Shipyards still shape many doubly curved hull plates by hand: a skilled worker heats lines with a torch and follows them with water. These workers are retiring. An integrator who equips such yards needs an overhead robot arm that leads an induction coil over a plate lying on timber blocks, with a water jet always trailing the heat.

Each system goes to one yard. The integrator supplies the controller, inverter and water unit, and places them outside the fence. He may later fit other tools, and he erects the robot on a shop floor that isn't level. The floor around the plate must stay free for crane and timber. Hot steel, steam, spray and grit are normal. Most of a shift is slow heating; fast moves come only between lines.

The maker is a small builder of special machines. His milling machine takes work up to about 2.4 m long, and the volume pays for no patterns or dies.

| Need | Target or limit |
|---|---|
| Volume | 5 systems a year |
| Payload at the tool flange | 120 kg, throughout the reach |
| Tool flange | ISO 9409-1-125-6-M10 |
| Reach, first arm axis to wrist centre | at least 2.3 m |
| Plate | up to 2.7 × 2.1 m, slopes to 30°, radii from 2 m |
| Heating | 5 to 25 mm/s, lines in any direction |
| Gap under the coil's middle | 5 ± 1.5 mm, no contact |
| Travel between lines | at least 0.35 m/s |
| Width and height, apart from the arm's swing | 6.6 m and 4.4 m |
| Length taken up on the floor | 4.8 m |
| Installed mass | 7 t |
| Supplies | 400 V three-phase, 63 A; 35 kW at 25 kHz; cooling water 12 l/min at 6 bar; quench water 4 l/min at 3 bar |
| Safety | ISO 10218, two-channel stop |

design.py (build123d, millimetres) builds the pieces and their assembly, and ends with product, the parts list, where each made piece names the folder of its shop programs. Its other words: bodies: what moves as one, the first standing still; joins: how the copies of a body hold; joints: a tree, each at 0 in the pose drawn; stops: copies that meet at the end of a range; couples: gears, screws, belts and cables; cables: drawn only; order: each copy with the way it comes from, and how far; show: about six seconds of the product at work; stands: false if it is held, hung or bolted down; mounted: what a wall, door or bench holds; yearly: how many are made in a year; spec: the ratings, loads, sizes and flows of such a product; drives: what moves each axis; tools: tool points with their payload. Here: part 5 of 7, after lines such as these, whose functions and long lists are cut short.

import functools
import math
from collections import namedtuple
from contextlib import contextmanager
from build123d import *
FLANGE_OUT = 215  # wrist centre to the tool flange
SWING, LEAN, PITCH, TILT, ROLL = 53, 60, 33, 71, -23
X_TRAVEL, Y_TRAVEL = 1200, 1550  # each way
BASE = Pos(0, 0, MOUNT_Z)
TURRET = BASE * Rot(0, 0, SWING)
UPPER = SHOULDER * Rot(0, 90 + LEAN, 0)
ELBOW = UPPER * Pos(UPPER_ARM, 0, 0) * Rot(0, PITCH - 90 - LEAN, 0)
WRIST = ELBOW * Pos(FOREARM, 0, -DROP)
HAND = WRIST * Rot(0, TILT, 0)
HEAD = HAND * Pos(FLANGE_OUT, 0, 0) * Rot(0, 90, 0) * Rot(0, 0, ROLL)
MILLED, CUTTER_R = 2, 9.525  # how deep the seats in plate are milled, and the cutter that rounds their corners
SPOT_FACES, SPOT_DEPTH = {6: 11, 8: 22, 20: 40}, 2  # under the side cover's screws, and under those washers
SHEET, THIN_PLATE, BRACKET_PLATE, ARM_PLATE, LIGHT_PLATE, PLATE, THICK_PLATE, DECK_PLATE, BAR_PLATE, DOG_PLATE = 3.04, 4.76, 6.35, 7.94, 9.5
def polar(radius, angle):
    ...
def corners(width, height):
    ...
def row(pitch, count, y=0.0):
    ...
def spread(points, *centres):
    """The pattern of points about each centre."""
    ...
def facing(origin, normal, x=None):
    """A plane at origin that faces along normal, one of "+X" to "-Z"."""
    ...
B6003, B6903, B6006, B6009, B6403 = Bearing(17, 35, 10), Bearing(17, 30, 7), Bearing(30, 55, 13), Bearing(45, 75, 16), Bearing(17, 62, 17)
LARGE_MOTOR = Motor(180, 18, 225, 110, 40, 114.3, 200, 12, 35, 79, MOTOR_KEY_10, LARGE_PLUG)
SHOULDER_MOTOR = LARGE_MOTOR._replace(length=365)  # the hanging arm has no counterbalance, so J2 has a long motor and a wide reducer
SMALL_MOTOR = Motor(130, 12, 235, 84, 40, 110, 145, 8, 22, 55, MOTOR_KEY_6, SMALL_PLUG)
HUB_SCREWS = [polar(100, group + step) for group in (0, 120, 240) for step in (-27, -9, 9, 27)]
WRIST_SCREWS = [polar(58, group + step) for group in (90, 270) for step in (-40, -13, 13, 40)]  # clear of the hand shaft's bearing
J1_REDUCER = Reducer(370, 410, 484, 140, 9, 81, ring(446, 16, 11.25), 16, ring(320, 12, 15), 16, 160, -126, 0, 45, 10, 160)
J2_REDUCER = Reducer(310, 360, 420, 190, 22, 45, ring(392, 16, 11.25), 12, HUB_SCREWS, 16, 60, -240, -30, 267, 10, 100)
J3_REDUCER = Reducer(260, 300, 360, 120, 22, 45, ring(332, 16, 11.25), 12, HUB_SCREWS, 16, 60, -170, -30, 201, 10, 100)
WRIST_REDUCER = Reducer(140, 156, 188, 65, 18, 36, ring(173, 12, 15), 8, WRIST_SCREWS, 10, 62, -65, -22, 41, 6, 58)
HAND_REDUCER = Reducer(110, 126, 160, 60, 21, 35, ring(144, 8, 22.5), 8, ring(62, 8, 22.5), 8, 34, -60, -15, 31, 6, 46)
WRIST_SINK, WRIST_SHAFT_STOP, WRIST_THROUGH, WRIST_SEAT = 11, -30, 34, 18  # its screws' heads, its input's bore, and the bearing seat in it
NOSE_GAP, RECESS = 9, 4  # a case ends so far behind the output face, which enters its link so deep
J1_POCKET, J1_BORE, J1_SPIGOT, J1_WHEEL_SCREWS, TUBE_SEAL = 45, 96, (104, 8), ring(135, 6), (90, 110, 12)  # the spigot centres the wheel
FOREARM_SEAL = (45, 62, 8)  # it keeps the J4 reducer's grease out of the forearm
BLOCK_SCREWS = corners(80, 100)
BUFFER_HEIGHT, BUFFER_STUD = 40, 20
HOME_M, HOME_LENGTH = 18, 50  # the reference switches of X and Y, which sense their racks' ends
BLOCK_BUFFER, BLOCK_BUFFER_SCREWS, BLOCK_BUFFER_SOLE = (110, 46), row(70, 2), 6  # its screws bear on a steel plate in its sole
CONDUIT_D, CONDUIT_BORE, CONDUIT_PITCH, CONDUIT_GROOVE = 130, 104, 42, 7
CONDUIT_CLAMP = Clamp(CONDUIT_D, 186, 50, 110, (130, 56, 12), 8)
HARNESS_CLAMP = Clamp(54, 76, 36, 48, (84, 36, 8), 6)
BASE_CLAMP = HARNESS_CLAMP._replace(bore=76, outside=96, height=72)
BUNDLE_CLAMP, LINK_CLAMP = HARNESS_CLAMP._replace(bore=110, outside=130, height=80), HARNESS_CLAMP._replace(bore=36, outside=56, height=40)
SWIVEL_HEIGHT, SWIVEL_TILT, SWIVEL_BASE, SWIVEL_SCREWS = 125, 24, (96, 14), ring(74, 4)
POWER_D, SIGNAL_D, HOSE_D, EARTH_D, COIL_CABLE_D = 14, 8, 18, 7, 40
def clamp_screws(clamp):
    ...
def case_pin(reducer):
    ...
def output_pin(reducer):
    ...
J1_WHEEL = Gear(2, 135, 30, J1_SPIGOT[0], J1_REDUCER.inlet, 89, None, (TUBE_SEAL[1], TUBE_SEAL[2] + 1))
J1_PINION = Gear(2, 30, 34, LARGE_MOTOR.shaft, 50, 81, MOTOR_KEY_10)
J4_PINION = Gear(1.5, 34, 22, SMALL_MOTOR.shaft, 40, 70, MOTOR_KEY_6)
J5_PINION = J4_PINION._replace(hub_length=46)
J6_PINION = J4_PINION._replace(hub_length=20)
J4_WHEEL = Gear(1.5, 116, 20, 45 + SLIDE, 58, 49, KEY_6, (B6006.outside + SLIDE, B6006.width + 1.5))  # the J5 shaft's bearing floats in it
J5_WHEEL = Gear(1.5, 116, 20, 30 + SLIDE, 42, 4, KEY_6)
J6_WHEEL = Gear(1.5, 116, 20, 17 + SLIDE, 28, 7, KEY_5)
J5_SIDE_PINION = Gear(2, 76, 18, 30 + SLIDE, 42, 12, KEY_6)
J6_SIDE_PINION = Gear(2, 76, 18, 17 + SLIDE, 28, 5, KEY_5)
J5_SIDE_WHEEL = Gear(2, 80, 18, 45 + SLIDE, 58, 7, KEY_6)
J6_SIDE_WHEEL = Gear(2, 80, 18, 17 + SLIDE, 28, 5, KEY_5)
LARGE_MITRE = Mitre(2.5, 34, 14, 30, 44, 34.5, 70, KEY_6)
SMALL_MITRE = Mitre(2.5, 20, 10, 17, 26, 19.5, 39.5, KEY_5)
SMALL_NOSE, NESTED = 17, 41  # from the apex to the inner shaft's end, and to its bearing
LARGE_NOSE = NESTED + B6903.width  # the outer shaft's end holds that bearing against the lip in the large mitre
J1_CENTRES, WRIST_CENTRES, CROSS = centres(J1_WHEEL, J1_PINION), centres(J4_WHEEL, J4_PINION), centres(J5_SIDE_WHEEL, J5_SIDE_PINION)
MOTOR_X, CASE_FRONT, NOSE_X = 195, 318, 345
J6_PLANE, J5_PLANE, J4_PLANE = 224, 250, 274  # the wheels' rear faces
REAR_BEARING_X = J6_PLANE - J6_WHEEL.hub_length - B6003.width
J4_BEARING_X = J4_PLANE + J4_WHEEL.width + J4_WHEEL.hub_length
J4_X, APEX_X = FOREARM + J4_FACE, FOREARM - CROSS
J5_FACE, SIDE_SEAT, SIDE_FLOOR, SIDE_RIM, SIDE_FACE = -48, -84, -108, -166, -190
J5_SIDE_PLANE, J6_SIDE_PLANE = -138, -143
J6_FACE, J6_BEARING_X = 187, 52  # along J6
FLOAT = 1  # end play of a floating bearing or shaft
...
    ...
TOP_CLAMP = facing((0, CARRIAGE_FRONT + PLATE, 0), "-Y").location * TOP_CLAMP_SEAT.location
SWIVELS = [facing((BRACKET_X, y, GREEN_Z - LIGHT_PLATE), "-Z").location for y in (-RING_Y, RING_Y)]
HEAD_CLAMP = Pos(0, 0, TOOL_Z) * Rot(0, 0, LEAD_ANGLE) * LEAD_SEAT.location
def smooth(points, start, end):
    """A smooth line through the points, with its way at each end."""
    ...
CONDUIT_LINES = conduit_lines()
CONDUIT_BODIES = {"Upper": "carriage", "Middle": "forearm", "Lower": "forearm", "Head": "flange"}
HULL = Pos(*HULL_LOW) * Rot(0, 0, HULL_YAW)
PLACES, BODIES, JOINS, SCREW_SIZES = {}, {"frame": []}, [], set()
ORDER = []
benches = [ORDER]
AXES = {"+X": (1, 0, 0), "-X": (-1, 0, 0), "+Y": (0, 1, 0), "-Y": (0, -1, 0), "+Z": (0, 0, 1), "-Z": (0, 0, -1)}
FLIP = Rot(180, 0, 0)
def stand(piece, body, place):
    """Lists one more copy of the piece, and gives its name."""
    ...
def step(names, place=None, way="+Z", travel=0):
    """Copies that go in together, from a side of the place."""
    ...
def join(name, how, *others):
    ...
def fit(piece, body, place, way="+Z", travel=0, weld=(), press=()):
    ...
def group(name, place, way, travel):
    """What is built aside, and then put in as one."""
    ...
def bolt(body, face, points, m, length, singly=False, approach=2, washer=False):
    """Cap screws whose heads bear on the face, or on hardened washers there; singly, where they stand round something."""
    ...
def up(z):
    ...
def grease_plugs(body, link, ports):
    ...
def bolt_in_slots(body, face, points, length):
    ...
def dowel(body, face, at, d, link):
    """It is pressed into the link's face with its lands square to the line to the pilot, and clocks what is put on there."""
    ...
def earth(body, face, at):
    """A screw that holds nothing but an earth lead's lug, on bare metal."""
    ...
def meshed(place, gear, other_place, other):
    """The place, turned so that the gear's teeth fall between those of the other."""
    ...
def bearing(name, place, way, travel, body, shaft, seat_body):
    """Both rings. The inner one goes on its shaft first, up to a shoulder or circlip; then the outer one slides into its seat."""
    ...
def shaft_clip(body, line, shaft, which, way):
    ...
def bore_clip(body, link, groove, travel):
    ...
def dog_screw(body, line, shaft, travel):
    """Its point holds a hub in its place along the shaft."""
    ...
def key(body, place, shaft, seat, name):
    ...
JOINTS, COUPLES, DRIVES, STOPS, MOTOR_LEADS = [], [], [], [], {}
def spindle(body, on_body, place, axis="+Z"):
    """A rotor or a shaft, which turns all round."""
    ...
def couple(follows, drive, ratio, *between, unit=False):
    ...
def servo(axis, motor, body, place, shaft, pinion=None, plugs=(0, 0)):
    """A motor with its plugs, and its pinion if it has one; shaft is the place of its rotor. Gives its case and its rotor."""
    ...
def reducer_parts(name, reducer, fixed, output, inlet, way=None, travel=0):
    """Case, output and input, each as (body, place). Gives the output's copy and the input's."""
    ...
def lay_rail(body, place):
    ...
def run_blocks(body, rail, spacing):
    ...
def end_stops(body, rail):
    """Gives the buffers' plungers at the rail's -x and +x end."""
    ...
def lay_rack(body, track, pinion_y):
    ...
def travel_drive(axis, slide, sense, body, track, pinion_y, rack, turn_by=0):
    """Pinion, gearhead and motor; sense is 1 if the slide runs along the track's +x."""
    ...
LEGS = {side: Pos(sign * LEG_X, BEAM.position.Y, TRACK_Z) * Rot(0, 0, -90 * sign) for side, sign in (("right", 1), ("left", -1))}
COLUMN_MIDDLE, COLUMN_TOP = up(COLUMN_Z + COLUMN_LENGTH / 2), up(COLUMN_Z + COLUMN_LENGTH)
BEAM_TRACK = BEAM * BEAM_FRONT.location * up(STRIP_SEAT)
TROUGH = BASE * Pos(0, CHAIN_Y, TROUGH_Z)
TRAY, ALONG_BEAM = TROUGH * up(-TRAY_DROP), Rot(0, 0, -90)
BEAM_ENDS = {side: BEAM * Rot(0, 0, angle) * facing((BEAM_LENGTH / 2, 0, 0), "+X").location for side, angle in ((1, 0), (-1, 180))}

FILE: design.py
CHAIN_ARM_PLACE = BASE * Pos(CHAIN_ARM_AT[0], CHAIN_ARM_Y, CHAIN_PAD_Z + PLATE + POST / 2) * Rot(0, 0, 90)
FIXED_END, MOVING_END = TROUGH * Pos(CHAIN_FIXED_X, 0, SHEET), BASE * Pos(CHAIN_ARM_AT[0], CHAIN_Y, CHAIN_PAD_Z) * FLIP
DECK_PLACE = BASE * up(-MILLED)
HOME_SWITCHES = {**{side: leg * Pos(sign * X_HOME[0], X_HOME[1], CARRIER_Z) for (side, leg), sign in zip(LEGS.items(), (-1, 1))}, "Y": BEAM_TRACK * Pos(*Y_HOME, CARRIER_Z)}


def build_leg(side):
    leg, sense = LEGS[side], 1 if side == "left" else -1
    for x, _ in MODULES:
        fit("Track bed", "frame", leg * Pos(x, BED_Y, REBATE - BED_THICK / 2), "+Z", 10)
    lay_rail("frame", leg)
    rack = lay_rack("frame", leg, X_DRIVE)
    run_blocks("gantry", leg, X_BLOCKS)
    buffers = end_stops("frame", leg)
    with group(f"{side} leg", leg, "+Z", 40):
        sole = fit("Sole plate", "gantry", leg * up(PLATE_Z))
        carrier = fit("Carrier", "gantry", leg * up(CARRIER_Z + CARRIER[1] / 2), "+Z", 10, [sole])
        column = fit("Column", "gantry", leg * COLUMN_MIDDLE, "+Z", 10, [carrier])
        for half in (leg, leg * Rot(0, 0, 180)):
            fit("Carrier end", "gantry", half * facing((CARRIER_LENGTH / 2, 0, CARRIER_Z + CARRIER[1] / 2), "+X").location, "+Z", 10, [carrier])
            for y in (-80, 80):
                fit("Gusset", "gantry", half * facing((COLUMN[0] / 2, y + PLATE / 2, COLUMN_Z), "-Y").location, "+Y", 10, [carrier, column])
        fit("Cap plate", "gantry", leg * COLUMN_TOP, "+Z", 10, [column])
    STOPS.extend({"joint": "X", "at": end * sense * X_TRAVEL, "between": [sole, buffer]} for end, buffer in zip((-1, 1), buffers))
    bolt("gantry", leg * up(CARRIER_Z), spread(BLOCK_SCREWS, *row(2 * X_BLOCKS, 2)), 12, 40)
    motor = travel_drive(f"X {side}", "X", sense, "gantry", leg, X_DRIVE, rack)
    fit("Reference switch", "gantry", HOME_SWITCHES[side], "+Z", HOME_LENGTH + 2)
    for at in BRUSHES:
        fit("Rack brush", "gantry", leg * Pos(*at, PLATE_Z), "-Y", 150)
    bolt("gantry", leg * up(CARRIER_Z), spread(BRUSH_SCREWS, *BRUSHES), 6, 45)
    cabinet, button, manifold, festoon = (leg * COLUMN_MIDDLE * seat.location for seat in (CABINET_SEAT, BUTTON_SEAT, MANIFOLD_SEAT, FESTOON_SEAT))
    if side == "right":
        fit("Water manifold", "gantry", manifold, "+Z", 10)
        bolt("gantry", manifold * up(LUG), MANIFOLD_SCREWS, 6, 12)
        set_clamp("Base clamp", BASE_CLAMP, "gantry", festoon)
    fit("Terminal box", "gantry", cabinet, "+Z", 10)
    bolt("gantry", cabinet * up(LUG), CABINET_SCREWS, 6, 12)
    earth("gantry", cabinet, COLUMN_EARTH)
    step([stand(part, "gantry", button) for part in ("Stop station", "Stop button")], button, "+Z", 10)
    bolt("gantry", button * up(LUG), BUTTON_SCREWS, 4, 10)
    return motor


def weld_trays(beam, floor, arms, trays, length):
    arms = {x: fit("Tray arm", "gantry", floor * facing((x - PLATE / 2, -TRAY_OUT, 0), "+X").location, "+X", 10, [beam]) for x in arms}
    for piece, middle in trays:
        fit(piece, "gantry", floor * Pos(middle) * ALONG_BEAM, "+Z", 10, [arm for x, arm in arms.items() if abs(x - middle) <= length / 2])


def nuts_under(floor, points):
    """For what is screwed down on a tray's floor."""
    step([stand("Nut M6", "gantry", floor * Pos(*p, -SHEET) * FLIP) for p in points], floor, "-Z", 15)


def build_beam():
    with group("beam", BEAM, "+Z", 40):
        beam = fit("Beam", "gantry", BEAM)
        for side, end in BEAM_ENDS.items():
            for x in DIAPHRAGM_X:  # each is stood against the rails' wall and welded all round from the open end
                fit("Diaphragm", "gantry", end * Pos(-side * DIAPHRAGM_PLAY / 2, -DIAPHRAGM_PLAY / 2, x - BEAM_LENGTH / 2), "+Z", BEAM_LENGTH / 2 - x + 10, [beam])
            fit("Beam end", "gantry", end, "+Z", 10, [beam])
        weld_trays(beam, TRAY, TRAY_ARMS, [("Cable tray", x) for x, _ in row(TRAY_LENGTH, 3)], TRAY_LENGTH)
        weld_trays(beam, TROUGH, [TROUGH_JOINT + x for x, _ in TROUGH_ARMS], [("Glide tray", GLIDE_TRAY_X), ("Chain tray", CHAIN_TRAY_X)], TROUGH_LENGTH)
        for leg in LEGS.values():
            fit("Cap plate", "gantry", leg * COLUMN_TOP * up(THICK_PLATE), "-Z", 10, [beam])
    for leg in LEGS.values():
        bolt("gantry", leg * COLUMN_TOP * FLIP, CAP_BOLTS, 20, 75)
        step([stand("Nut M20", "gantry", leg * COLUMN_TOP * Pos(*p, 2 * THICK_PLATE)) for p in CAP_BOLTS], leg, "+Z", 28)
    sign = BEAM * SIGN_SEAT.location
    fit("Name plate", "gantry", sign, "+Z", 10)
    bolt("gantry", sign * up(SHEET), SIGN_SCREWS, 6, 12)
    for seat in [TROUGH * Pos(GLIDE_TRAY_X) * ALONG_BEAM * seat.location for seat in GLIDE_SEATS]:
        fit("Glide bar", "gantry", seat, "+Z", 10)
        bolt_in_slots("gantry", seat * up(-SHEET) * FLIP, GLIDE_SCREWS, 20)
    fit("Chain end", "gantry", FIXED_END, "+Z", 60)
    bolt("gantry", FIXED_END * up(CHAIN_END_FOOT), CHAIN_END_SCREWS, 6, 20)
    nuts_under(FIXED_END, CHAIN_END_SCREWS)
    for side, piece, clamp in ((1, "Bundle clamp", BUNDLE_CLAMP), (-1, "Link clamp", LINK_CLAMP)):
        floor = TRAY * Pos(side * TRAY_CLAMP_X, 0, SHEET)
        for place in (floor, *[BEAM_ENDS[side] * seat.location for seat in END_CLAMP_SEATS]):
            set_clamp(piece, clamp, "gantry", place)
        nuts_under(floor, clamp_screws(clamp))
    for piece, y in STRIP_PLACES:
        for x, _ in MODULES:
            lay_strip(piece, BEAM_TRACK * Pos(x, y), beam)


def lay_strip(piece, seat, beam):
    with group(f"strip {len(PLACES.get('Resin bed', [])) + 1}", seat, "+Z", 10):
        bar = fit(piece, "gantry", seat * up(REBATE - STRIP_THICK / 2))
        step([stand("Set screw M8x20", "gantry", seat * Pos(*p, JACK_SCREW[1] - STRIP_SEAT)) for p in STRIP_JACKS], seat, "+Z", STRIP_SEAT + 2)
    bolt("gantry", seat * up(-STRIP_SINK[1]), STRIP_SCREWS, 12, 25, approach=STRIP_SINK[1] + 2)
    resin = stand("Resin bed", "gantry", seat * up(-STRIP_SEAT))
    benches[-1].append({"put": [resin], "in_place": "poured"})
    join(resin, "glue", beam, bar)


def build_carriage():
    rack = lay_rack("gantry", BEAM_TRACK, DRIVE_RISE)
    for y in (RAIL_RISE, -RAIL_RISE):
        rail = BEAM_TRACK * Pos(0, y)
        lay_rail("gantry", rail)
        run_blocks("carriage", rail, Y_BLOCKS)
        STOPS.extend({"joint": "Y", "at": end * Y_TRAVEL, "between": ["Saddle-1", buffer]} for end, buffer in zip((-1, 1), end_stops("gantry", rail)))
    fit("Saddle", "carriage", BEAM_TRACK * up(PLATE_Z), "+Z", 10)
    bolt("carriage", BEAM_TRACK * up(CARRIER_Z), spread(BLOCK_SCREWS, *corners(2 * Y_BLOCKS, 2 * RAIL_RISE)), 12, 40)
    fit("Reference switch", "carriage", HOME_SWITCHES["Y"], "+Z", HOME_LENGTH + 2)
    back_plate = BASE * facing((0, BACK_Y + THICK_PLATE, 0), "-Y").location
    with group("carriage", BASE, "-Y", 450):
        back = fit("Back plate", "carriage", back_plate)
        for x in (-SPACER_X, SPACER_X):
            fit("Spacer bar", "carriage", BEAM_TRACK * Pos(x, 0, SEAT_Z - MILLED), "-Z", 10, [back])
        deck = fit("Deck", "carriage", DECK_PLACE, "-Y", 10, [back])
        cheeks = [fit("Cheek", "carriage", BASE * facing((x, 0, 0), "+X").location, way, 10, [back, deck]) for x, way in ((-HALF, "-Z"), (INSIDE, "+Z"))]
        roof = fit("Roof", "carriage", BASE * up(CARRIAGE_TOP - PLATE), "+Z", 20, [back, *cheeks])
        fit("Front plate", "carriage", BASE * facing((0, CARRIAGE_FRONT + PLATE, 0), "-Y").location, "+Z", 10, [deck, roof, *cheeks])
    face = back_plate * up(THICK_PLATE)
    bolt("carriage", face, spread(SPACER_POINTS, (0, -BEAM_DROP)), 20, 90, True)
    motor = travel_drive("Y", "Y", 1, "carriage", BEAM_TRACK, DRIVE_RISE, rack, 180)
    for seat in COVER_SEATS:
        fit("Way cover", "gantry", BEAM * seat.location, "+Z", COVER_HEIGHT + 10)
        bolt_in_slots("gantry", BEAM * seat.location * up(COVER_WALL), COVER_SCREWS, 16)
    seat = back_plate * CHAIN_FOOT_SEAT.location
    with group("chain arm", BASE, "+Z", 150):
        foot = fit("Pedestal foot", "carriage", seat)
        post = fit("Chain post", "carriage", BASE * Pos(CHAIN_ARM_AT[0], CHAIN_ARM_FRONT + POST / 2, CHAIN_POST_FOOT + CHAIN_POST.length / 2), "-Y", 10, [foot])
        arm = fit("Chain arm", "carriage", CHAIN_ARM_PLACE, "+Z", 10, [post])
        fit("Chain plate", "carriage", MOVING_END * up(-PLATE), "+Z", 10, [arm])
        fit("Chain end", "carriage", MOVING_END, "+Z", 10)
        bolt("carriage", MOVING_END * up(CHAIN_END_FOOT), CHAIN_END_SCREWS, 6, 16)
        set_clamp("Bundle clamp", BUNDLE_CLAMP, "carriage", CHAIN_ARM_PLACE * CHAIN_CLAMP_SEAT.location)
    bolt("carriage", seat * up(PLATE), BRACKET_SCREWS, 10, 25)
    lubricator, transformer = face * Pos(*LUBRICATOR_AT), BASE * Pos(*TRANSFORMER_AT, CARRIAGE_TOP)
    step([stand(part, "carriage", lubricator) for part in ("Lubricator", "Lubricator cup")], lubricator, "+Z", 10)
    bolt("carriage", lubricator * up(8), LUBRICATOR_SCREWS, 8, 20)
    fit("Transformer", "carriage", transformer, "+Z", 10)
    bolt("carriage", transformer * up(LUG), TRANSFORMER_SCREWS, 10, 16)
    for at in ROOF_OPENINGS:
        fit("Edge trim", "carriage", BASE * Pos(*at, CARRIAGE_TOP), "+Z", PLATE + 6)
    set_clamp("Base clamp", BASE_CLAMP, "carriage", DECK_PLACE * BASE_CLAMP_SEAT.location)
    earth("carriage", DECK_PLACE * DECK_UNDER.location, DECK_EARTH)
    return motor


def set_clamp(piece, clamp, body, place):
    name = fit(piece, body, place, "+Z", 10)
    bolt(body, place * up(clamp.foot[2]), clamp_screws(clamp), clamp.m, 25 if clamp.bore >= CONDUIT_D else 20)
    return name


# ---------------------------------------------------------------- Base and J1

BOX = BASE * PANEL_FACE.location
BOARD_PLACE = BOX * BOARD_WALL.location * up(-BOX_WALL - BOARD_LIFT - BOARD_THICK)
BATTERY_PLACE = BOX * BATTERY_WALL.location * up(-BOX_WALL) * FLIP
KEY_SWITCH_PLACE = BOX * BATTERY_WALL.location * Pos(*KEY_SWITCH_AT)


def build_connector_box():
    with group("connector box", BOX, "+Z", 30):
        box = fit("Connector box", "carriage", BOX)
        lid, floor = (BOX * facing((0, y, 0), "-Y").location for y in (BOX_HEIGHT / 2, BOX_WALL - BOX_HEIGHT / 2))
        fit("Box lid", "carriage", lid, "-Z", 10, [box])
        fit("Box floor", "carriage", floor, "+Z", 10, [box])
        wall = BOX * BOARD_WALL.location
        step([stand("Button cap", "carriage", wall * Pos(*p)) for p in BUTTONS], wall, "+Z", 18)
        with group("brake board", wall, "-Z", 20):
            fit("Brake board", "carriage", BOARD_PLACE)
            step([stand("Board spacer", "carriage", wall * Pos(*p, -BOX_WALL - BOARD_LIFT)) for p in BOARD_SCREWS], wall, "+Z", 5)
            bolt("carriage", BOARD_PLACE * FLIP, BOARD_SCREWS, 3, 8)
        bolt("carriage", wall, BOARD_SCREWS, 3, 10)
        fit("Battery", "carriage", BATTERY_PLACE, "+Z", 10)
        bolt("carriage", BATTERY_PLACE * up(LUG), BATTERY_SCREWS, 4, 8)
        earth("carriage", BOX * BATTERY_WALL.location, EARTH_AT)
        fit("Nut M6", "carriage", BOX * BATTERY_WALL.location * Pos(*EARTH_AT, -BOX_WALL) * FLIP, "+Z", 10)
        fit("Key switch", "carriage", KEY_SWITCH_PLACE, "+Z", 18)
        fit("Key switch contacts", "carriage", KEY_SWITCH_PLACE, "-Z", 60)
        front = BOX * BOX_FRONT.location
        bolt("carriage", front, FRONT_SCREWS, 6, 12)
        for at in SOCKETS:
            step([stand(part, "carriage", front * Pos(*at)) for part in ("Socket", "Plug hood")], front, "+Z", 22)
        bolt("carriage", front * up(LUG), spread(SOCKET_SCREWS, *SOCKETS), 4, 10)
        step([stand("Blanking plate", "carriage", front * Pos(*at)) for at in BLANKS], front, "+Z", 5)
        bolt("carriage", front * up(SHEET), spread(BLANK_SCREWS, *BLANKS), 4, 8)
    bolt("carriage", BOX * up(BOX_WALL), PANEL_SCREWS, 8, 16)
    fit("Hatch cover", "carriage", floor * HATCH_SEAT.location, "+Z", 10)
    bolt("carriage", floor * HATCH_SEAT.location * up(SHEET), HATCH_SCREWS, 4, 8)

def build_base():
    face = facing((0, 0, J1_FACE), "-Z").location
    wheel = TURRET * up(J1_FACE - J1_WHEEL.width - J1_WHEEL.hub_length)
    with group("base", BASE, "-Z", 150):
        base = fit("Base", "carriage", BASE)
        dowel("carriage", BASE * BASE_SEAT.location, case_pin(J1_REDUCER), J1_REDUCER.pin, base)
        output, inlet = reducer_parts("J1", J1_REDUCER, ("carriage", BASE * face), ("turret", TURRET * face), ("J1 input", TURRET * face), "+Z", 70)
        bolt("carriage", BASE * face * up(-J1_REDUCER.front - J1_POCKET), J1_REDUCER.case_holes, 16, 55)
        gear = fit("J1 wheel", "J1 input", wheel, "-Z", 20)
        bolt("J1 input", wheel * FLIP, J1_WHEEL_SCREWS, 10, 140)
        fit("Tube seal", "J1 input", wheel * up(TUBE_SEAL[2] + 1) * FLIP, "+Z", 20, press=[gear])
        fit("Tube seal", "turret", TURRET * face * up(-J1_REDUCER.length), "-Z", 20, press=[output])
        grease_plugs("carriage", BASE * face, [J1_PORT])
        with group("turret", TURRET, "-Z", TUBE_LENGTH):
            turret = fit("Turret", "turret", TURRET)
            tube = fit("Cable tube", "turret", TURRET * up(TUBE_SEAT[0] - TUBE_SEAT[1]), "+Z", 160)
            join(tube, "glue", turret)
            dowel("turret", TURRET * up(J1_FACE), output_pin(J1_REDUCER), J1_REDUCER.pin, turret)
            fit("Cable bush", "turret", TURRET * up(DRUM_LOW) * FLIP, "+Z", 20, press=[turret])
        bolt("turret", TURRET * face * up(-J1_REDUCER.length) * FLIP, J1_REDUCER.output_holes, 16, 160)
        fit("Cable bush", "turret", TURRET * up(TUBE_SEAT[0] - TUBE_SEAT[1] + TUBE_LENGTH), "+Z", 20, press=[tube])
        earth("carriage", BASE * FOOT_UNDER.location, FOOT_EARTH)
        for pin, p in zip(("Dowel 16x40", "Diamond pin 16x40"), FOOT_DOWELS):
            fit(pin, "carriage", BASE * Pos(*p, -FOOT_PIN_SUNK), "+Z", 26, press=[base])
    bolt("carriage", BASE * FOOT_UNDER.location * up(-SPOT_DEPTH), FOOT_SCREWS, 20, 75, True, 115, washer=True)
    place = TURRET * J1_PAD.location * FLIP
    reach = LARGE_MOTOR.shaft_length + 43
    pinion = meshed(place * up(reach) * FLIP, J1_PINION, wheel, J1_WHEEL)
    motor = servo("J1", LARGE_MOTOR, "turret", place, pinion * up(reach) * FLIP, (J1_PINION, pinion), (180, 180))
    guard = TURRET * GUARD_SEAT.location
    fit("Motor guard", "turret", guard, "+Z", 20)
    bolt("turret", guard * up(SHEET), GUARD_SCREWS, 8, 16)
    grease_plugs("turret", TURRET, TURRET_PORTS)
    rod, middle = TURRET * FORK_FACES[1].location * FLIP * up(-FLOAT - ROD_END), STOP_ROD.length / 2
    buffers = [fit("Ring buffer", "turret", rod * up(middle + z), "+X", DOG_SIDE) for z in (-DOG_SPAN, DOG_SPAN - BUFFER_HEIGHT)]
    dog = fit("Stop dog", "dog", TURRET * facing((DOG_AXIS[0], DOG_PLATE / 2, DOG_AXIS[1]), "-Y").location, "+X", DOG_SIDE)
    fit("Stop rod", "turret", rod, "-Z", STOP_ROD.length, press=buffers)
    for which, way in enumerate(("-Z", "+Z")):
        shaft_clip("turret", rod, STOP_ROD, which, way)
    for end, buffer in zip((-1, 1), buffers):
        STOPS.append({"joint": "dog", "at": end * DOG_TRAVEL, "between": [dog, buffer]})
    spindle("J1 input", "turret", TURRET)
    couple("J1 input", "J1", -J1_REDUCER.ratio, inlet, output, unit=True)
    couple("J1 rotor", "J1 input", -J1_WHEEL.teeth / J1_PINION.teeth, "J1 pinion-1", gear)
    return motor


# ---------------------------------------------------------------- J2 and J3: the motor drives the reducer in line


def barrel_drive(axis, body, link, housing, barrel, motor, hub, sense):
    reducer, seat = barrel.reducer, link * barrel.seat.location
    case, place = seat * up(reducer.back), seat * up(-barrel_size(barrel)[1])
    dowel(body, seat, case_pin(reducer), reducer.pin, housing)
    output, inlet = reducer_parts(axis, reducer, (body, case), ("upper arm", UPPER * hub.location), (f"{axis} rotor", case), "+Z", reducer.length + 10)
    bolt(body, case * up(-reducer.front), reducer.case_holes, 12, 50)
    parts = servo(axis, motor, body, place, place, plugs=(180, 180))
    grease_plugs(body, link, barrel_ports(barrel))
    couple(f"{axis} rotor", axis, sense * reducer.ratio, inlet, output, unit=True)
    return parts


def build_shoulder():
    motor = barrel_drive("J2", "turret", TURRET, "Turret-1", J2_BARREL, SHOULDER_MOTOR, HUBS[0], -1)
    for seat in STOP_SEATS:
        fit("Block buffer", "turret", TURRET * seat.location, "+Z", 10)
        bolt("turret", TURRET * seat.location * up(BLOCK_BUFFER_SOLE), BLOCK_BUFFER_SCREWS, 8, 20, approach=BUFFER_HEIGHT)
    with group("upper arm", UPPER, "-Y", 60):
        arm = fit("Upper arm", "upper arm", UPPER)
        for rim, reducer in zip(HUB_RIMS, (J2_REDUCER, J3_REDUCER)):
            dowel("upper arm", UPPER * rim.location * up(-RECESS), output_pin(reducer), reducer.pin, arm)
        for seat in ARM_BUFFER_SEATS:
            fit("Arm buffer", "upper arm", UPPER * seat.location, "+Z", BUFFER_STUD + 2)
    bolt("upper arm", UPPER * HUBS[0].location * up(POCKET_Z), HUB_SCREWS, 16, 140)
    return motor


# ---------------------------------------------------------------- The wrist's gear trains
# Each shaft is placed by its z = 0 end, with its keys on +x; the gears on it take their turn from it.


def along_forearm(x):
    return ELBOW * CASE_AXIS.offset(x).location


def on_shaft(place, z, flipped=False):
    return place * up(z) * (FLIP if flipped else Pos())


APEX = WRIST * Pos(-CROSS)
J5_APEX = J6_APEX = on_shaft(along_forearm(0), APEX_X, True)
J4_LINE = along_forearm(J4_SHAFT_X)
TUBE_APEX = meshed(APEX * across(0).location, LARGE_MITRE, J5_APEX, LARGE_MITRE)
AXLE_APEX = meshed(APEX * across(0).location, SMALL_MITRE, J6_APEX, SMALL_MITRE)
J5_SIDE = [on_shaft(TUBE_APEX, -J5_SIDE_PLANE, True)]
J5_SIDE.append(meshed(on_shaft(WRIST * across(0).location, -J5_SIDE_PLANE, True), J5_SIDE_WHEEL, J5_SIDE[0], J5_SIDE_PINION))
J6_SIDE = [on_shaft(AXLE_APEX, -J6_SIDE_PLANE)]
J6_SIDE.append(meshed(on_shaft(WRIST * across(0).location, -J6_SIDE_PLANE), J6_SIDE_WHEEL, J6_SIDE[0], J6_SIDE_PINION))
TILT_APEX = on_shaft(J6_SIDE[1], J6_SIDE_PLANE)
HAND_APEX = meshed(HAND * facing((0, 0, 0), "+X").location, SMALL_MITRE, TILT_APEX, SMALL_MITRE)
WHEELS = {"J4": along_forearm(J4_PLANE), "J5": along_forearm(J5_PLANE), "J6": on_shaft(along_forearm(J6_PLANE), J6_WHEEL.width, True)}


def small_mitre(body, apex, shaft, travel=30):
    """It goes over its key, and a circlip holds it on."""
    gear = fit("Small mitre gear", body, apex, "-Z", travel)
    shaft_clip(body, on_shaft(apex, SMALL_NOSE), shaft, 0, "-Z")
    return gear


def thrust_ring(piece, body, apex, mitre):
    fit(piece, body, on_shaft(apex, mitre.end), "-Z", 55)


def nested_bearing(body, apex, shaft, name, seat_body):
    """The bearing, shim and key on an inner shaft's nose."""
    bearing("6903", on_shaft(apex, NESTED), "-Z", 35, body, name, seat_body)
    thrust_ring("Mitre shim", body, apex, SMALL_MITRE)
    key(body, on_shaft(apex, SMALL_NOSE), shaft, 0, name)


def mitre_cover(body, face):
    fit("Mitre cover", body, face * FLIP, "-Z", 10)
    bolt(body, face * up(MITRE_COVER[1]), MITRE_COVER_SCREWS, 5, 16)
    grease_plugs(body, face, [top(MITRE_COVER[1])])


def build_hand():
    """The tilt housing with the last mitre pair and the reducers of J6 and J5."""
    housing = fit("Tilt housing", "hand", HAND)
    line = on_shaft(TILT_APEX, SMALL_NOSE)
    with group("J6 axle", line, "+Z", 50):
        axle = fit("Axle", "J6 axle", line)
        nested_bearing("J6 axle", TILT_APEX, AXLE, axle, "hand")
    driver = small_mitre("J6 axle", TILT_APEX, AXLE, 110)
    line = on_shaft(HAND_APEX, SMALL_NOSE)
    with group("hand shaft", line, "+Z", 170):
        shaft = fit("Hand shaft", "J6 input", line)
        bearing("6403", on_shaft(HAND_APEX, J6_BEARING_X), "-Z", 60, "J6 input", shaft, "hand")
        thrust_ring("Hand ring", "J6 input", HAND_APEX, SMALL_MITRE)
        for seat in (0, 1):
            key("J6 input", line, HAND_SHAFT, seat, shaft)
        follower = small_mitre("J6 input", HAND_APEX, HAND_SHAFT)
    bore_clip("hand", HAND, J6_GROOVE, 100)
    case = HAND * facing((J6_FACE, 0, 0), "+X").location
    dowel("hand", HAND * J6_SEAT.location, case_pin(HAND_REDUCER), HAND_REDUCER.pin, housing)
    output, inlet = reducer_parts("J6", HAND_REDUCER, ("hand", case), ("flange", HEAD * up(J6_FACE - FLANGE_OUT)), ("J6 input", on_shaft(HAND_APEX, J6_FACE)), "+Z", 50)
    bolt("hand", case * up(-HAND_REDUCER.front), HAND_REDUCER.case_holes, 8, 35)
    with group("tool flange", HEAD, "+Z", 15):
        dowel("flange", HEAD * FLANGE_BACK.location, output_pin(HAND_REDUCER), HAND_REDUCER.pin, fit("Tool flange", "flange", HEAD))
    bolt("flange", HEAD * up(-FLANGE_SINK[1]), HAND_REDUCER.output_holes, 8, 25)
    grease_plugs("hand", HAND, TILT_PORTS)
    spindle("J6 input", "hand", HAND_APEX)
    spindle("J6 axle", "hand", TILT_APEX)
    couple("J6 input", "J6", HAND_REDUCER.ratio, inlet, output, unit=True)
    couple("J6 axle", "J6 input", -1, driver, follower)
    face = across(J5_FACE, 0, "+Y").location
    dowel("hand", HAND * across(J5_FACE).location, output_pin(WRIST_REDUCER), WRIST_REDUCER.pin, housing)
    with group("J5 reducer", HAND * face, "-Z", 140):
        parts = reducer_parts("Wrist", WRIST_REDUCER, ("wrist", WRIST * face), ("hand", HAND * face), ("J5 input", on_shaft(J5_SIDE[1], J5_FACE - J5_SIDE_PLANE)))
        fit("Bearing spacer", "hand", HAND * face * up(-WRIST_SEAT), "+Z", WRIST_SEAT + 2)
    bolt("hand", HAND * face * up(WRIST_SINK - WRIST_REDUCER.length) * FLIP, WRIST_REDUCER.output_holes, 10, 75)
    return axle, parts


def build_wrist():
    """The wrist housing with its cross shafts, the hand and the spur gears of the side arm. Gives the two mitre gears that the forearm drives."""
    housing = fit("Wrist housing", "wrist", WRIST)
    tube_line, axle_line = on_shaft(TUBE_APEX, LARGE_NOSE), on_shaft(AXLE_APEX, SMALL_NOSE)
    with group("cross tube", tube_line, "+Z", 130):
        tube = fit("Cross tube", "J5 cross", tube_line)
        for z, way in ((CROSS_TUBE.body[1] - B6006.width, "-Z"), (CROSS_TUBE.body[2], "+Z")):
            bearing("6006", on_shaft(tube_line, z), way, 55, "J5 cross", tube, "wrist")
        key("J5 cross", tube_line, CROSS_TUBE, 0, tube)
    bore_clip("wrist", WRIST, CROSS_GROOVE, 65)
    with group("cross axle", axle_line, "-Z", 250):
        cross_axle = fit("Axle", "J6 cross", axle_line)
        nested_bearing("J6 cross", AXLE_APEX, AXLE, cross_axle, "J5 cross")
        large = fit("Large mitre gear", "J5 cross", TUBE_APEX, "-Z", 60)
        small = small_mitre("J6 cross", AXLE_APEX, AXLE)
    dog_screw("J5 cross", tube_line, CROSS_TUBE, 50)
    grease_plugs("wrist", WRIST, [CHAMBER_PORT])
    dowel("wrist", WRIST * across(SIDE_SEAT, 0, "+Y").location, case_pin(WRIST_REDUCER), WRIST_REDUCER.pin, housing)
    with group("hand", WRIST, "+Y", 260):
        axle, (output, inlet) = build_hand()
    bolt("wrist", WRIST * J5_CASE_SEAT.location, WRIST_REDUCER.case_holes, 8, 40, washer=True)
    line = on_shaft(J5_SIDE[1], SLEEVE.clips[0], True)
    with group("J5 sleeve", line, "+Z", 110):
        sleeve = fit("Sleeve", "J5 input", line)
        join(sleeve, "glue", inlet)
        for seat in (0, 1):
            key("J5 input", line, SLEEVE, seat, sleeve)
    wheel = fit("J5 side wheel", "J5 input", J5_SIDE[1], "-Z", 75)
    shaft_clip("J5 input", line, SLEEVE, 0, "+Z")
    key("J5 cross", tube_line, CROSS_TUBE, 1, tube)
    pinion = fit("J5 side pinion", "J5 cross", J5_SIDE[0], "-Z", 75)
    shaft_clip("J5 cross", tube_line, CROSS_TUBE, 0, "+Z")
    couple("J5 input", "J5", WRIST_REDUCER.ratio, inlet, output, unit=True)
    couple("J5 cross", "J5 input", J5_SIDE_WHEEL.teeth / J5_SIDE_PINION.teeth, pinion, wheel)
    gears = []
    for piece, body, place, shaft in (("J6 side pinion", "J6 cross", J6_SIDE[0], cross_axle), ("J6 side wheel", "J6 axle", J6_SIDE[1], axle)):
        line = on_shaft(place, J6_SIDE_PLANE + SMALL_NOSE)
        key(body, line, AXLE, 1, shaft)
        gears.append(fit(piece, body, place, "+Z", 40))
        bearing("6003", on_shaft(line, AXLE.clips[1] - B6003.width), "+Z", 15, body, shaft, "wrist")
        shaft_clip(body, line, AXLE, 1, "+Z")
    couple("J6 cross", "J6 axle", -J6_SIDE_WHEEL.teeth / J6_SIDE_PINION.teeth, *gears)
    rim = WRIST * across(SIDE_RIM).location
    between = Vector(SIDE_DOWELS[0]) - Vector(SIDE_DOWELS[1])
    for pin, p in zip(("Dowel 6x20", "Diamond pin 6x20"), SIDE_DOWELS):
        fit(pin, "wrist", rim * facing((*p, -SIDE_PIN_SUNK), "+Z", tuple(between)).location, "+Z", 15, press=[housing])
    fit("Side cover", "wrist", WRIST, "-Y", 20)
    bolt("wrist", rim * up(SIDE_COVER_GRIP), SIDE_SCREWS, 6, 20)
    grease_plugs("wrist", WRIST, COVER_PORTS)
    dowel("wrist", WRIST * WRIST_RIM.location * up(-RECESS), output_pin(WRIST_REDUCER), WRIST_REDUCER.pin, housing)
    spindle("J5 input", "wrist", J5_SIDE[1])
    spindle("J5 cross", "wrist", TUBE_APEX)
    spindle("J6 cross", "wrist", AXLE_APEX)
    return large, small


def build_forearm():
    large, small = build_wrist()
    face, root = along_forearm(J4_X), along_forearm(NOSE_X)
    j5_line, j6_line = on_shaft(J5_APEX, LARGE_NOSE), on_shaft(J6_APEX, SMALL_NOSE)
    with group("long shafts", face, "-Z", 100):
        output, inlet = reducer_parts("Wrist", WRIST_REDUCER, ("forearm", face), ("wrist", face), ("J4 shaft", face))
        with group("J5 shaft", face, "+Z", J5_LENGTH):
            middle = fit("J5 shaft", "J5 shaft", j5_line)
            shaft_clip("J5 shaft", j5_line, J5_SHAFT, 0, "-Z")
            bearing("6006", face * up(-WRIST_SEAT), "+Z", 70, "J5 shaft", middle, "wrist")
        bore_clip("wrist", face, OUTPUT_GROOVE, 60)
        thrust_ring("J5 ring", "J5 shaft", J5_APEX, LARGE_MITRE)
        key("J5 shaft", j5_line, J5_SHAFT, 0, middle)
        with group("J6 shaft", face, "+Z", J6_LENGTH):
            inner = fit("J6 shaft", "J6 shaft", j6_line)
            shaft_clip("J6 shaft", j6_line, J6_SHAFT, 1, "-Z")
            nested_bearing("J6 shaft", J6_APEX, J6_SHAFT, inner, "J5 shaft")
            j5_mitre = fit("Large mitre gear", "J5 shaft", J5_APEX, "-Z", 60)
            j6_mitre = small_mitre("J6 shaft", J6_APEX, J6_SHAFT)
        dog_screw("J5 shaft", j5_line, J5_SHAFT, 12)
    bolt("wrist", face * up(WRIST_SINK - WRIST_REDUCER.length) * FLIP, WRIST_REDUCER.output_holes, 10, 75)
    # The covers go on when the mitres' mesh has been seen to.
    mitre_cover("wrist", WRIST * CHAMBER_TOP.location)
    mitre_cover("hand", HAND * TILT_TOP.location)
    with group("forearm tube", root, "-Z", 720):
        forearm = fit("Forearm", "forearm", root)
        with group("J4 shaft", root, "-Z", 600):
            outer = fit("J4 shaft", "J4 shaft", J4_LINE)
            shaft_clip("J4 shaft", J4_LINE, J4_SHAFT, 0, "-Z")
            bearing("6009", along_forearm(J4_BEARING_X), "-Z", 75, "J4 shaft", outer, "forearm")
        bore_clip("forearm", root, J4_GROOVE, 60)
        fit("Forearm seal", "forearm", root * up(SEAL_WEB[1] - FOREARM_SEAL[2]), "+Z", 90, press=[forearm])  # over a sleeve that covers the key seat
        for seat in (0, 1):
            key("J4 shaft", J4_LINE, J4_SHAFT, seat, outer)
        fit("J4 wheel", "J4 shaft", WHEELS["J4"], "-Z", 60)
        dog_screw("J4 shaft", J4_LINE, J4_SHAFT, 12)
        dowel("forearm", root * TIP_FACE.location, case_pin(WRIST_REDUCER), WRIST_REDUCER.pin, forearm)
    bolt("forearm", root * BARREL_BACK.location, WRIST_REDUCER.case_holes, 8, 60, True, washer=True)
    grease_plugs("forearm", root, FOREARM_PORTS)
    shaft_clip("J5 shaft", j5_line, J5_SHAFT, 1, "+Z")
    bearing("6006", WHEELS["J4"], "-Z", 90, "J5 shaft", middle, "J4 shaft")
    key("J5 shaft", j5_line, J5_SHAFT, 1, middle)
    fit("J5 wheel", "J5 shaft", WHEELS["J5"], "-Z", 80)
    shaft_clip("J5 shaft", j5_line, J5_SHAFT, 2, "+Z")
    shaft_clip("J6 shaft", j6_line, J6_SHAFT, 2, "+Z")
    key("J6 shaft", j6_line, J6_SHAFT, 1, inner)
    fit("J6 wheel", "J6 shaft", WHEELS["J6"], "+Z", 50)
    bearing("6003", along_forearm(REAR_BEARING_X), "-Z", 15, "J6 shaft", inner, "forearm")
    shaft_clip("J6 shaft", j6_line, J6_SHAFT, 3, "+Z")
    for body in ("J4 shaft", "J5 shaft", "J6 shaft"):
        spindle(body, "forearm", face)
    couple("J4 shaft", "J4", WRIST_REDUCER.ratio, inlet, output, unit=True)
    couple("J5 shaft", "J5 cross", 1, j5_mitre, large)
    couple("J6 shaft", "J6 cross", 1, j6_mitre, small)


def build_elbow():
    motors = {}
    with group("elbow", ELBOW, "+Y", 20):
        housing = fit("Elbow housing", "forearm", ELBOW)
        dowel("forearm", ELBOW * NOSE_FACE.location, FOREARM_PIN, 10, housing)
        with group("forearm", ELBOW, "+X", 160):
            build_forearm()
        bolt("forearm", along_forearm(NOSE_X + FOREARM_FLANGE), FOREARM_SCREWS, 10, 50, True, washer=True)
        for axis, gear, wheel, lead in (("J4", J4_PINION, J4_WHEEL, 0), ("J5", J5_PINION, J5_WHEEL, 45), ("J6", J6_PINION, J6_WHEEL, 180)):
            place, reach = ELBOW * Plane(WRIST_MOTOR_PADS[axis].origin, (0, 0, -1), (1, 0, 0)).location, gear.width + gear.hub_length + 8
            pinion = meshed(on_shaft(place, reach, True), gear, WHEELS[axis], wheel)
            motors[axis] = servo(axis, SMALL_MOTOR, "forearm", place, on_shaft(pinion, reach, True), (gear, pinion), (-90, lead))
            couple(f"{axis} rotor", f"{axis} shaft", -wheel.teeth / gear.teeth, f"{axis} pinion-1", f"{axis} wheel-1")
        motors["J3"] = barrel_drive("J3", "forearm", ELBOW, housing, J3_BARREL, LARGE_MOTOR, HUBS[1], 1)
        grease_plugs("forearm", ELBOW, CASE_PORTS)
    bolt("upper arm", UPPER * HUBS[1].location * up(POCKET_Z), HUB_SCREWS, 16, 140)
    return motors


# ---------------------------------------------------------------- Head and dress

SENSORS, SWITCHES = ([HEAD * seat.location * face.location for seat in FEELERS] for face in (SENSOR_SEAT, SWITCH_SEAT))
ADAPTER_PLACE = STEM * up(TOOL_Z)
QUENCH_FOOT, CENTRE_SENSOR = ADAPTER_PLACE * QUENCH_SEAT.location, ADAPTER_PLACE * CENTRE_FOOT.location * CENTRE_SEAT.location
QUENCH_BARB = QUENCH_FOOT * Pos(NOZZLE_X) * FLIP
BARBS = [ADAPTER_PLACE * place * TERMINAL_SIDE.location for place in TERMINAL_PLACES] + [ADAPTER_PLACE * port.location for port in ADAPTER_SIDES]


def plate_on_flange(piece, face, flange):
    dowel("flange", face, FLANGE_DOWEL[0], 10, flange)
    fit(piece, "flange", face, "+Z", 15)
    step([stand("Countersunk screw M10x30", "flange", face * Pos(*p, PLATE)) for p in FLANGE_SCREWS], face, "+Z", 32)


def gap_sensor(place):
    fit("Gap sensor", "flange", place, "+Z", 10)
    bolt("flange", place * up(SENSOR[2]), SENSOR_SCREWS, 5, 50)

def build_head():
    fit("Centring ring", "flange", HEAD * up(-FLANGE_BORE[1]), "+Z", 12)
    plate_on_flange("Head plate", HEAD, "Tool flange-1")
    mount, face = HEAD * up(PLATE), ADAPTER_PLACE
    parts = [stand(f"Collision sensor {part}", "flange", mount) for part in ("case", "output")]
    step(parts, mount, "+Z", 10)
    bolt("flange", mount * up(MOUNT_FOOT[1]), MOUNT_SCREWS, 8, 20, True, MOUNT_HEIGHT)
    plate_on_flange("Tool plate", mount * up(MOUNT_HEIGHT), parts[1])
    earth("flange", HEAD * up(TOOL_Z), HEAD_EARTH)
    fit("Coil adapter", "flange", face, "+Z", 10)
    bolt("flange", face * up(ADAPTER[2]), ADAPTER_SCREWS, 6, 110)
    with group("coil", HEAD, "+Z", 10):
        coil = fit("Coil", "flange", STEM)
        for place in TERMINAL_PLACES:
            join(fit("Terminal", "flange", face * place, "-Z", COIL_SUNK + 2), "braze", coil)
        join(fit("Flux core", "flange", STEM, "-Z", 20), "glue", coil)
        fit("Coil support", "flange", STEM, "+X", 200)
        bolt("flange", STEM * TOE_FACE.location, CORE_SCREWS, 5, 35)
    for place in TERMINAL_PLACES:
        bolt("flange", face * place * TERMINAL_TOP.location, TERMINAL_SCREWS, 6, 45)
    bolt("flange", STEM * FOOT_FACE.location, SUPPORT_SCREWS, 6, 45)
    foot = face * CENTRE_FOOT.location
    with group("middle sensor", HEAD, "+X", 70):
        fit("Sensor bracket", "flange", foot)
        gap_sensor(CENTRE_SENSOR)
    bolt("flange", foot * up(THIN_PLATE), CENTRE_SCREWS, 6, 16)
    with group("quench", HEAD, "-Y", 70):
        fit("Quench block", "flange", QUENCH_FOOT * up(QUENCH_BLOCK[2] / 2))
        fit("Hose barb", "flange", QUENCH_BARB, "+Z", 12)
        fit("Quench nozzle", "flange", QUENCH_FOOT * Pos(NOZZLE_X, 0, QUENCH_BLOCK[2]), "+Z", 12)
    bolt("flange", QUENCH_FOOT * up(QUENCH_BLOCK[2]), QUENCH_SCREWS, 6, 30)
    for barb in BARBS:
        fit("Hose barb", "flange", barb, "+Z", 12)
    fit("Insulating strip", "flange", face * facing((0, TERMINAL_GAP / 2, ADAPTER[2] + INSULATOR[1] / 2), "-Y").location, "-X", INSULATOR[0] + 5)
    for place in TERMINAL_PLACES:
        fit("Terminal hood", "flange", face * place, "+Y", 60)
        bolt("flange", face * place * up(HOOD_WALL), HOOD_SCREWS, 4, 10)
    for k, (seat, sensor, switch) in enumerate(zip(FEELERS, SENSORS, SWITCHES)):
        place = HEAD * seat.location
        with group(f"feeler {k + 1}", place, "+Z", 10):
            bracket = fit("Feeler bracket", "flange", place)
            fit("Feeler rib", "flange", place * facing((BRACKET_PLATE, THIN_PLATE / 2, BRACKET_PLATE), "-Y").location, "+X", 10, [bracket])
            fit("Feeler switch", "flange", switch, "+Z", 10)
            bolt("flange", switch * up(SWITCH[2]), SWITCH_SCREWS, 4, 20)
            gap_sensor(sensor)
        bolt("flange", place * up(BRACKET_PLATE), FEELER_SCREWS, 8, 20)


POST_PLACE = UPPER * POST_SEAT.location * up(POST_LENGTH - EYE_WIDTH - 1)
BALANCER = Pos((POST_PLACE * up(EYE_WIDTH / 2 + 0.5)).position) * Rot(0, 0, SWING) * Rot(0, BALANCER_SWING, 0)
HANGER_SHARE = HANGER_AT / CONDUIT_LINES["Lower"].length
HANGER_WAY = CONDUIT_LINES["Lower"].tangent_at(HANGER_SHARE)
HANGER = Plane(CONDUIT_LINES["Lower"].position_at(HANGER_SHARE), HANGER_WAY, Vector(0, 0, 1) - HANGER_WAY * HANGER_WAY.Z).location


def build_dress():
    seat, plate = ELBOW * BRACKET_SEAT.location, ELBOW * Pos(BRACKET_X, 0, GREEN_Z)
    with group("ring carrier", seat, "+Z", 10):
        foot = fit("Pedestal foot", "forearm", seat)
        post = fit("Pedestal post", "forearm", plate * up(POST_HEIGHT / 2), "-Z", 10, [foot])
        green = fit("Ring plate", "forearm", plate * up(-LIGHT_PLATE), "-Z", 10, [post])
        for angle in (90, -90):
            fit("Pedestal rib", "forearm", plate * Rot(0, 0, angle) * facing((POST / 2, LIGHT_PLATE / 2, 0), "-Y").location, "+X", 10, [post, green])
    bolt("forearm", seat * up(PLATE), BRACKET_SCREWS, 10, 25)
    for place in SWIVELS:
        fit("Swivel ring", "forearm", ELBOW * place, "+Z", 10)
        bolt("forearm", ELBOW * place * up(-LIGHT_PLATE) * FLIP, SWIVEL_SCREWS, 8, 20)
        bolt("forearm", ELBOW * place * SWIVEL_EAR.location, [(0, 0)], 6, 25)
    for body, place in (("turret", TURRET * TURRET_CLAMP.location), *[("upper arm", UPPER * s.location) for s in ARM_CLAMP_SEATS], ("forearm", ELBOW * CASE_CLAMP.location)):
        set_clamp("Harness clamp", HARNESS_CLAMP, body, place)
    bracket = HEAD * up(TOOL_Z) * Rot(0, 0, LEAD_ANGLE)
    with group("lead bracket", bracket, "+X", 60):
        fit("Lead bracket", "flange", bracket)
        head_clamp = set_clamp("Conduit clamp", CONDUIT_CLAMP, "flange", HEAD * HEAD_CLAMP)
    bolt("flange", bracket * up(ARM_PLATE), LEAD_SCREWS, 8, 20)
    top_clamp = set_clamp("Conduit clamp", CONDUIT_CLAMP, "carriage", BASE * TOP_CLAMP)
    fit("Balancer post", "upper arm", POST_PLACE, "+Z", 10)
    fit("Balancer", "balancer", BALANCER, "-Y", 20)
    fit("Washer M12", "upper arm", POST_PLACE * up(EYE_WIDTH + 1), "+Z", 5)
    bolt("upper arm", POST_PLACE * up(EYE_WIDTH + 3.5), [(0, 0)], 12, 180)
    conduits = [stand(f"{stretch} conduit", body, Pos()) for stretch, body in CONDUIT_BODIES.items()]
    benches[-1].extend({"put": [conduit], "in_place": "threaded"} for conduit in conduits)
    hanger = stand("Conduit hanger", "forearm", HANGER)
    benches[-1].append({"put": [hanger], "along": conduits[2]})
    for holder, conduit in ((top_clamp, conduits[0]), (hanger, conduits[2]), (head_clamp, conduits[3])):
        join(holder, "clamp", conduit)


def lay_work():
    plate = stand("Hull plate", "frame", Pos())
    for stack, (x, y, blocks) in STACKS.items():
        pile = [fit("Timber", "frame", Pos(x, y, k * TIMBER[2]), "+Z", 10) for k in range(blocks)] + [fit(f"{stack} chock", "frame", Pos(), "+Z", 10), plate]
        for lower, upper in zip(pile, pile[1:]):
            join(upper, "rests", lower)
    ORDER.append({"put": [plate], "path": [[0, 0, 3], rounded(heading(HULL, (0, -3000, 0)))]})


MOTORS = {side: build_leg(side) for side in LEGS}
build_beam()
MOTORS["Y"] = build_carriage()
MOTORS["J1"] = build_base()
build_connector_box()
MOTORS["J2"] = build_shoulder()
MOTORS |= build_elbow()
build_head()
build_dress()
lay_work()


# ================================================================ Cables

PALE = "#c4c4c0"  # the jackets of the four cables to the connector box
STATION_PITCH = 160


def route(body, place, points):
    return [(body, (place * Pos(*p)).position) for p in points]


def leaving(body, face, *distances):
    return route(body, face, [(0, 0, z) for z in distances])


def aimed(body, place, points, way=(1, 0, 0)):
    """Stations that the cable passes in a given way."""
    return [(*station, heading(place, way).normalized()) for station in route(body, place, points)]


def following(body, line):
    """Stations along a line, each with the line's way."""
    count = math.ceil(line.length / STATION_PITCH)
    return [(body, line.position_at(k / count), line.tangent_at(k / count)) for k in range(count + 1)]


def ways(stations):
    """Each station's own way, or else the mean of the runs before and after it."""
    points = [station[1] for station in stations]
    means = [((b - p).normalized() + (p - a).normalized() if a != p != b else b - a).normalized() for a, p, b in zip(points[:1] + points, points, points[1:] + points[-1:])]
    return [own[0] if own else mean for (_, _, *own), mean in zip(stations, means)]


def beside(stations, radius, angle, lay=0):
    """The way of one strand in a bundle, round which it winds by the lay from end to end."""
    strand, side = [], Vector(1, 0, 0.1)
    for k, ((body, point, *own), way) in enumerate(zip(stations, ways(stations))):
        side = (side - way * side.dot(way)).normalized()
        u, v = polar(radius, angle + lay * k / (len(stations) - 1))
        strand.append((body, point + side * u + way.cross(side) * v, *own))
    return strand


def cable(d, colour, *stretches):
    stations = [station for stretch in stretches for station in stretch]
    return {"d": d, "finish": f"{colour} {'plastic' if colour == PALE else 'rubber'}", "through": [[body, rounded(point), rounded(way)] for (body, point, *_), way in zip(stations, ways(stations))]}


def into_plug(axis, which):
    body, face, plug = MOTOR_LEADS[axis][which]
    return route(body, face, [(plug.reach + run, 0, plug.height) for run in (45, 0)])


def from_socket(k, x, y):
    return leaving("carriage", BOX * BOX_FRONT.location * Pos(SOCKETS[k][0] + x, SOCKETS[k][1] + y), -18, -60)


TO_TURRET = route("carriage", BASE, [(0, -330, -98), (0, -275, -92), *[(0, BASE_CLAMP_Y + y, -BASE_CLAMP.height) for y in (-20, 20)], (0, -85, -48), (0, -18, -66), (0, 0, -118), (0, 0, -170)]) + route("turret", TURRET, [(0, 0, -290), (0, 0, -410), (0, 0, -445), (-75, 8, -520)])
IN_CLAMP = [(x, 0, HARNESS_CLAMP.height) for x in (-30, 30)]
# From the turret's clamp to the upper arm's, the sleeve is free: it lies round the axis of J2, outside the hub, and unwinds as the arm swings forward.
# It is laid at a radius of 150 or more, and passes the carriage's back plate as J1 turns
SHOULDER_LOOP = [
    *aimed("turret", TURRET * TURRET_CLAMP.location, IN_CLAMP),
    *aimed("upper arm", UPPER, [(-201, -376, 23)], (0.35, -0.32, 0.88)),
    *aimed("upper arm", UPPER, [(-128, -417, 105)], (0.84, -0.31, 0.44)),
    *aimed("upper arm", UPPER, [(36, -437, 116)], (0.94, 0.12, -0.31)),
    *aimed("upper arm", UPPER, [(178, -382, 52)], (0.89, 0.39, -0.24)),
    *aimed("upper arm", UPPER * ARM_CLAMP_SEATS[1].location, IN_CLAMP)]
# From the upper arm's last clamp to the gear case's, a metre of the sleeve is free, so that it reaches over the elbow's hub in easy bends when the arm is stretched.
ELBOW_LOOP = [
    *aimed("upper arm", UPPER * ARM_CLAMP_SEATS[0].location, IN_CLAMP),
    *aimed("upper arm", UPPER, [(926, -398, -20)], (0.69, -0.57, -0.45)),
    *aimed("upper arm", UPPER, [(1039, -467, -22)], (0.83, -0.37, 0.42)),
    *aimed("upper arm", UPPER, [(1108, -488, 54)], (0.39, -0.01, 0.92)),
    *aimed("upper arm", UPPER, [(1114, -471, 155)], (-0.28, 0.32, 0.91)),
    *aimed("forearm", ELBOW, [(313, -390, -54)], (0.84, 0.51, -0.18)),
    *aimed("forearm", ELBOW, [(372, -330, -95)], (0.34, 0.69, -0.64)),
    *aimed("forearm", ELBOW, [(370, -263, -167)], (-0.38, 0.58, -0.72)),
    *aimed("forearm", ELBOW * CASE_CLAMP.location, [(x, 0, HARNESS_CLAMP.height) for x in (25, -25)], AXES["-X"])]
TO_ELBOW = [
    *route("turret", TURRET, [(-184, -22, -660), (-296, 11, -661), (-350, 21, -548), (-330, 12, -389)]),
    *SHOULDER_LOOP,
    *ELBOW_LOOP,
    *route("forearm", ELBOW, [(150, -240, -330)])]
UNDER_MOTORS = route("forearm", ELBOW, [(150, -180, -392), (152, -90, -404)])
FAR_SIDE = route("forearm", ELBOW, [(155, 20, -404), (160, 140, -400), (165, 200, -345)])
# For each motor: how far it runs with the bundle, its place in it, and the points of its power and its encoder lead after that
BRANCHES = {
    "J1": (TO_TURRET, 28, 0, [route("turret", TURRET, [(-120, 10, z)]) for z in (-600, -640)]),
    "J2": (TO_TURRET, 28, 180, [route("turret", TURRET, [(-60, 15, -600), (50, 25, -660), (125, 130, -630), (120, y - 35, -550)]) for y in (380, 445)]),
    "J3": (TO_TURRET + TO_ELBOW + UNDER_MOTORS + FAR_SIDE, 11, 0, [route("forearm", ELBOW, [(170, y + 40, -200), (160, y + 30, 20), (110, y, 190), (10, y - 10, 265), (-85, y - 5, 225), (-125, y, 160)]) for y in (170, 225)]),
    "J4": (TO_TURRET + TO_ELBOW + UNDER_MOTORS, 11, 90, [route("forearm", ELBOW, [(150, -10, -390), (145, 2, -340)]), route("forearm", ELBOW, [(60, -25, -395), (-20, -21, -420)])]),
    "J5": (TO_TURRET + TO_ELBOW + UNDER_MOTORS + FAR_SIDE, 11, 180, [route("forearm", ELBOW, [(160, 195, -230)]), route("forearm", ELBOW, [(140, 228, -275), (20, 230, -262), (-85, 222, -275), (-132, 190, -260)])]),
    "J6": (TO_TURRET + TO_ELBOW + UNDER_MOTORS + FAR_SIDE, 11, 270, [[], route("forearm", ELBOW, [(120, 205, -260), (30, 180, -212), (-30, 166, -205)])])}


def arm_leads():
    for k, (axis, (trunk, radius, angle, tails)) in enumerate(BRANCHES.items()):
        yield cable(POWER_D, "black", from_socket(k // 3, 0, 24 * (k % 3 - 1)), beside(trunk, radius, angle), tails[0], into_plug(axis, 0))
        yield cable(SIGNAL_D, "black", from_socket(2, 0, 12 * k - 30), beside(trunk, max(radius, 19), angle + 45), tails[1], into_plug(axis, 1))
    yield cable(HARNESS_CLAMP.bore - 2, "black", TO_ELBOW)  # the harness's sleeve


CONDUIT_WAYS = [following(body, CONDUIT_LINES[stretch]) for stretch, body in CONDUIT_BODIES.items()]
TO_HEAD = CONDUIT_WAYS[0][:-1] + CONDUIT_WAYS[1][:-1] + CONDUIT_WAYS[2] + CONDUIT_WAYS[3][:1] + [("flange", CONDUIT_LINES["Head"].position_at(1))]
# The sensors' sleeve hangs in one round loop under the green plate
HEAD_LOOP_POINTS = [(75, -261, -435), (70, -276, -568), (141, -274, -687), (255, -222, -754), (369, -132, -738), (442, -46, -638), (458, -22, -488)]
HEAD_LOOP = following("forearm", smooth([point for _, point in TO_ELBOW[-1:] + route("forearm", ELBOW, HEAD_LOOP_POINTS)], ways(TO_ELBOW)[-1], heading(ELBOW, (-0.04, -0.13, 1))))


def through_conduit(points, radius, angle):
    """A line's way from the transformer's front, in an arch to the conduit's mouth, and in its place there to the head."""
    strand = beside(TO_HEAD, radius, angle, CONDUIT_LAY)
    _, mouth, way = strand[0]
    return following("carriage", smooth([*[BASE.position + p for p in points], mouth], (0.27, -0.8, 0.53), way))[:-1] + strand
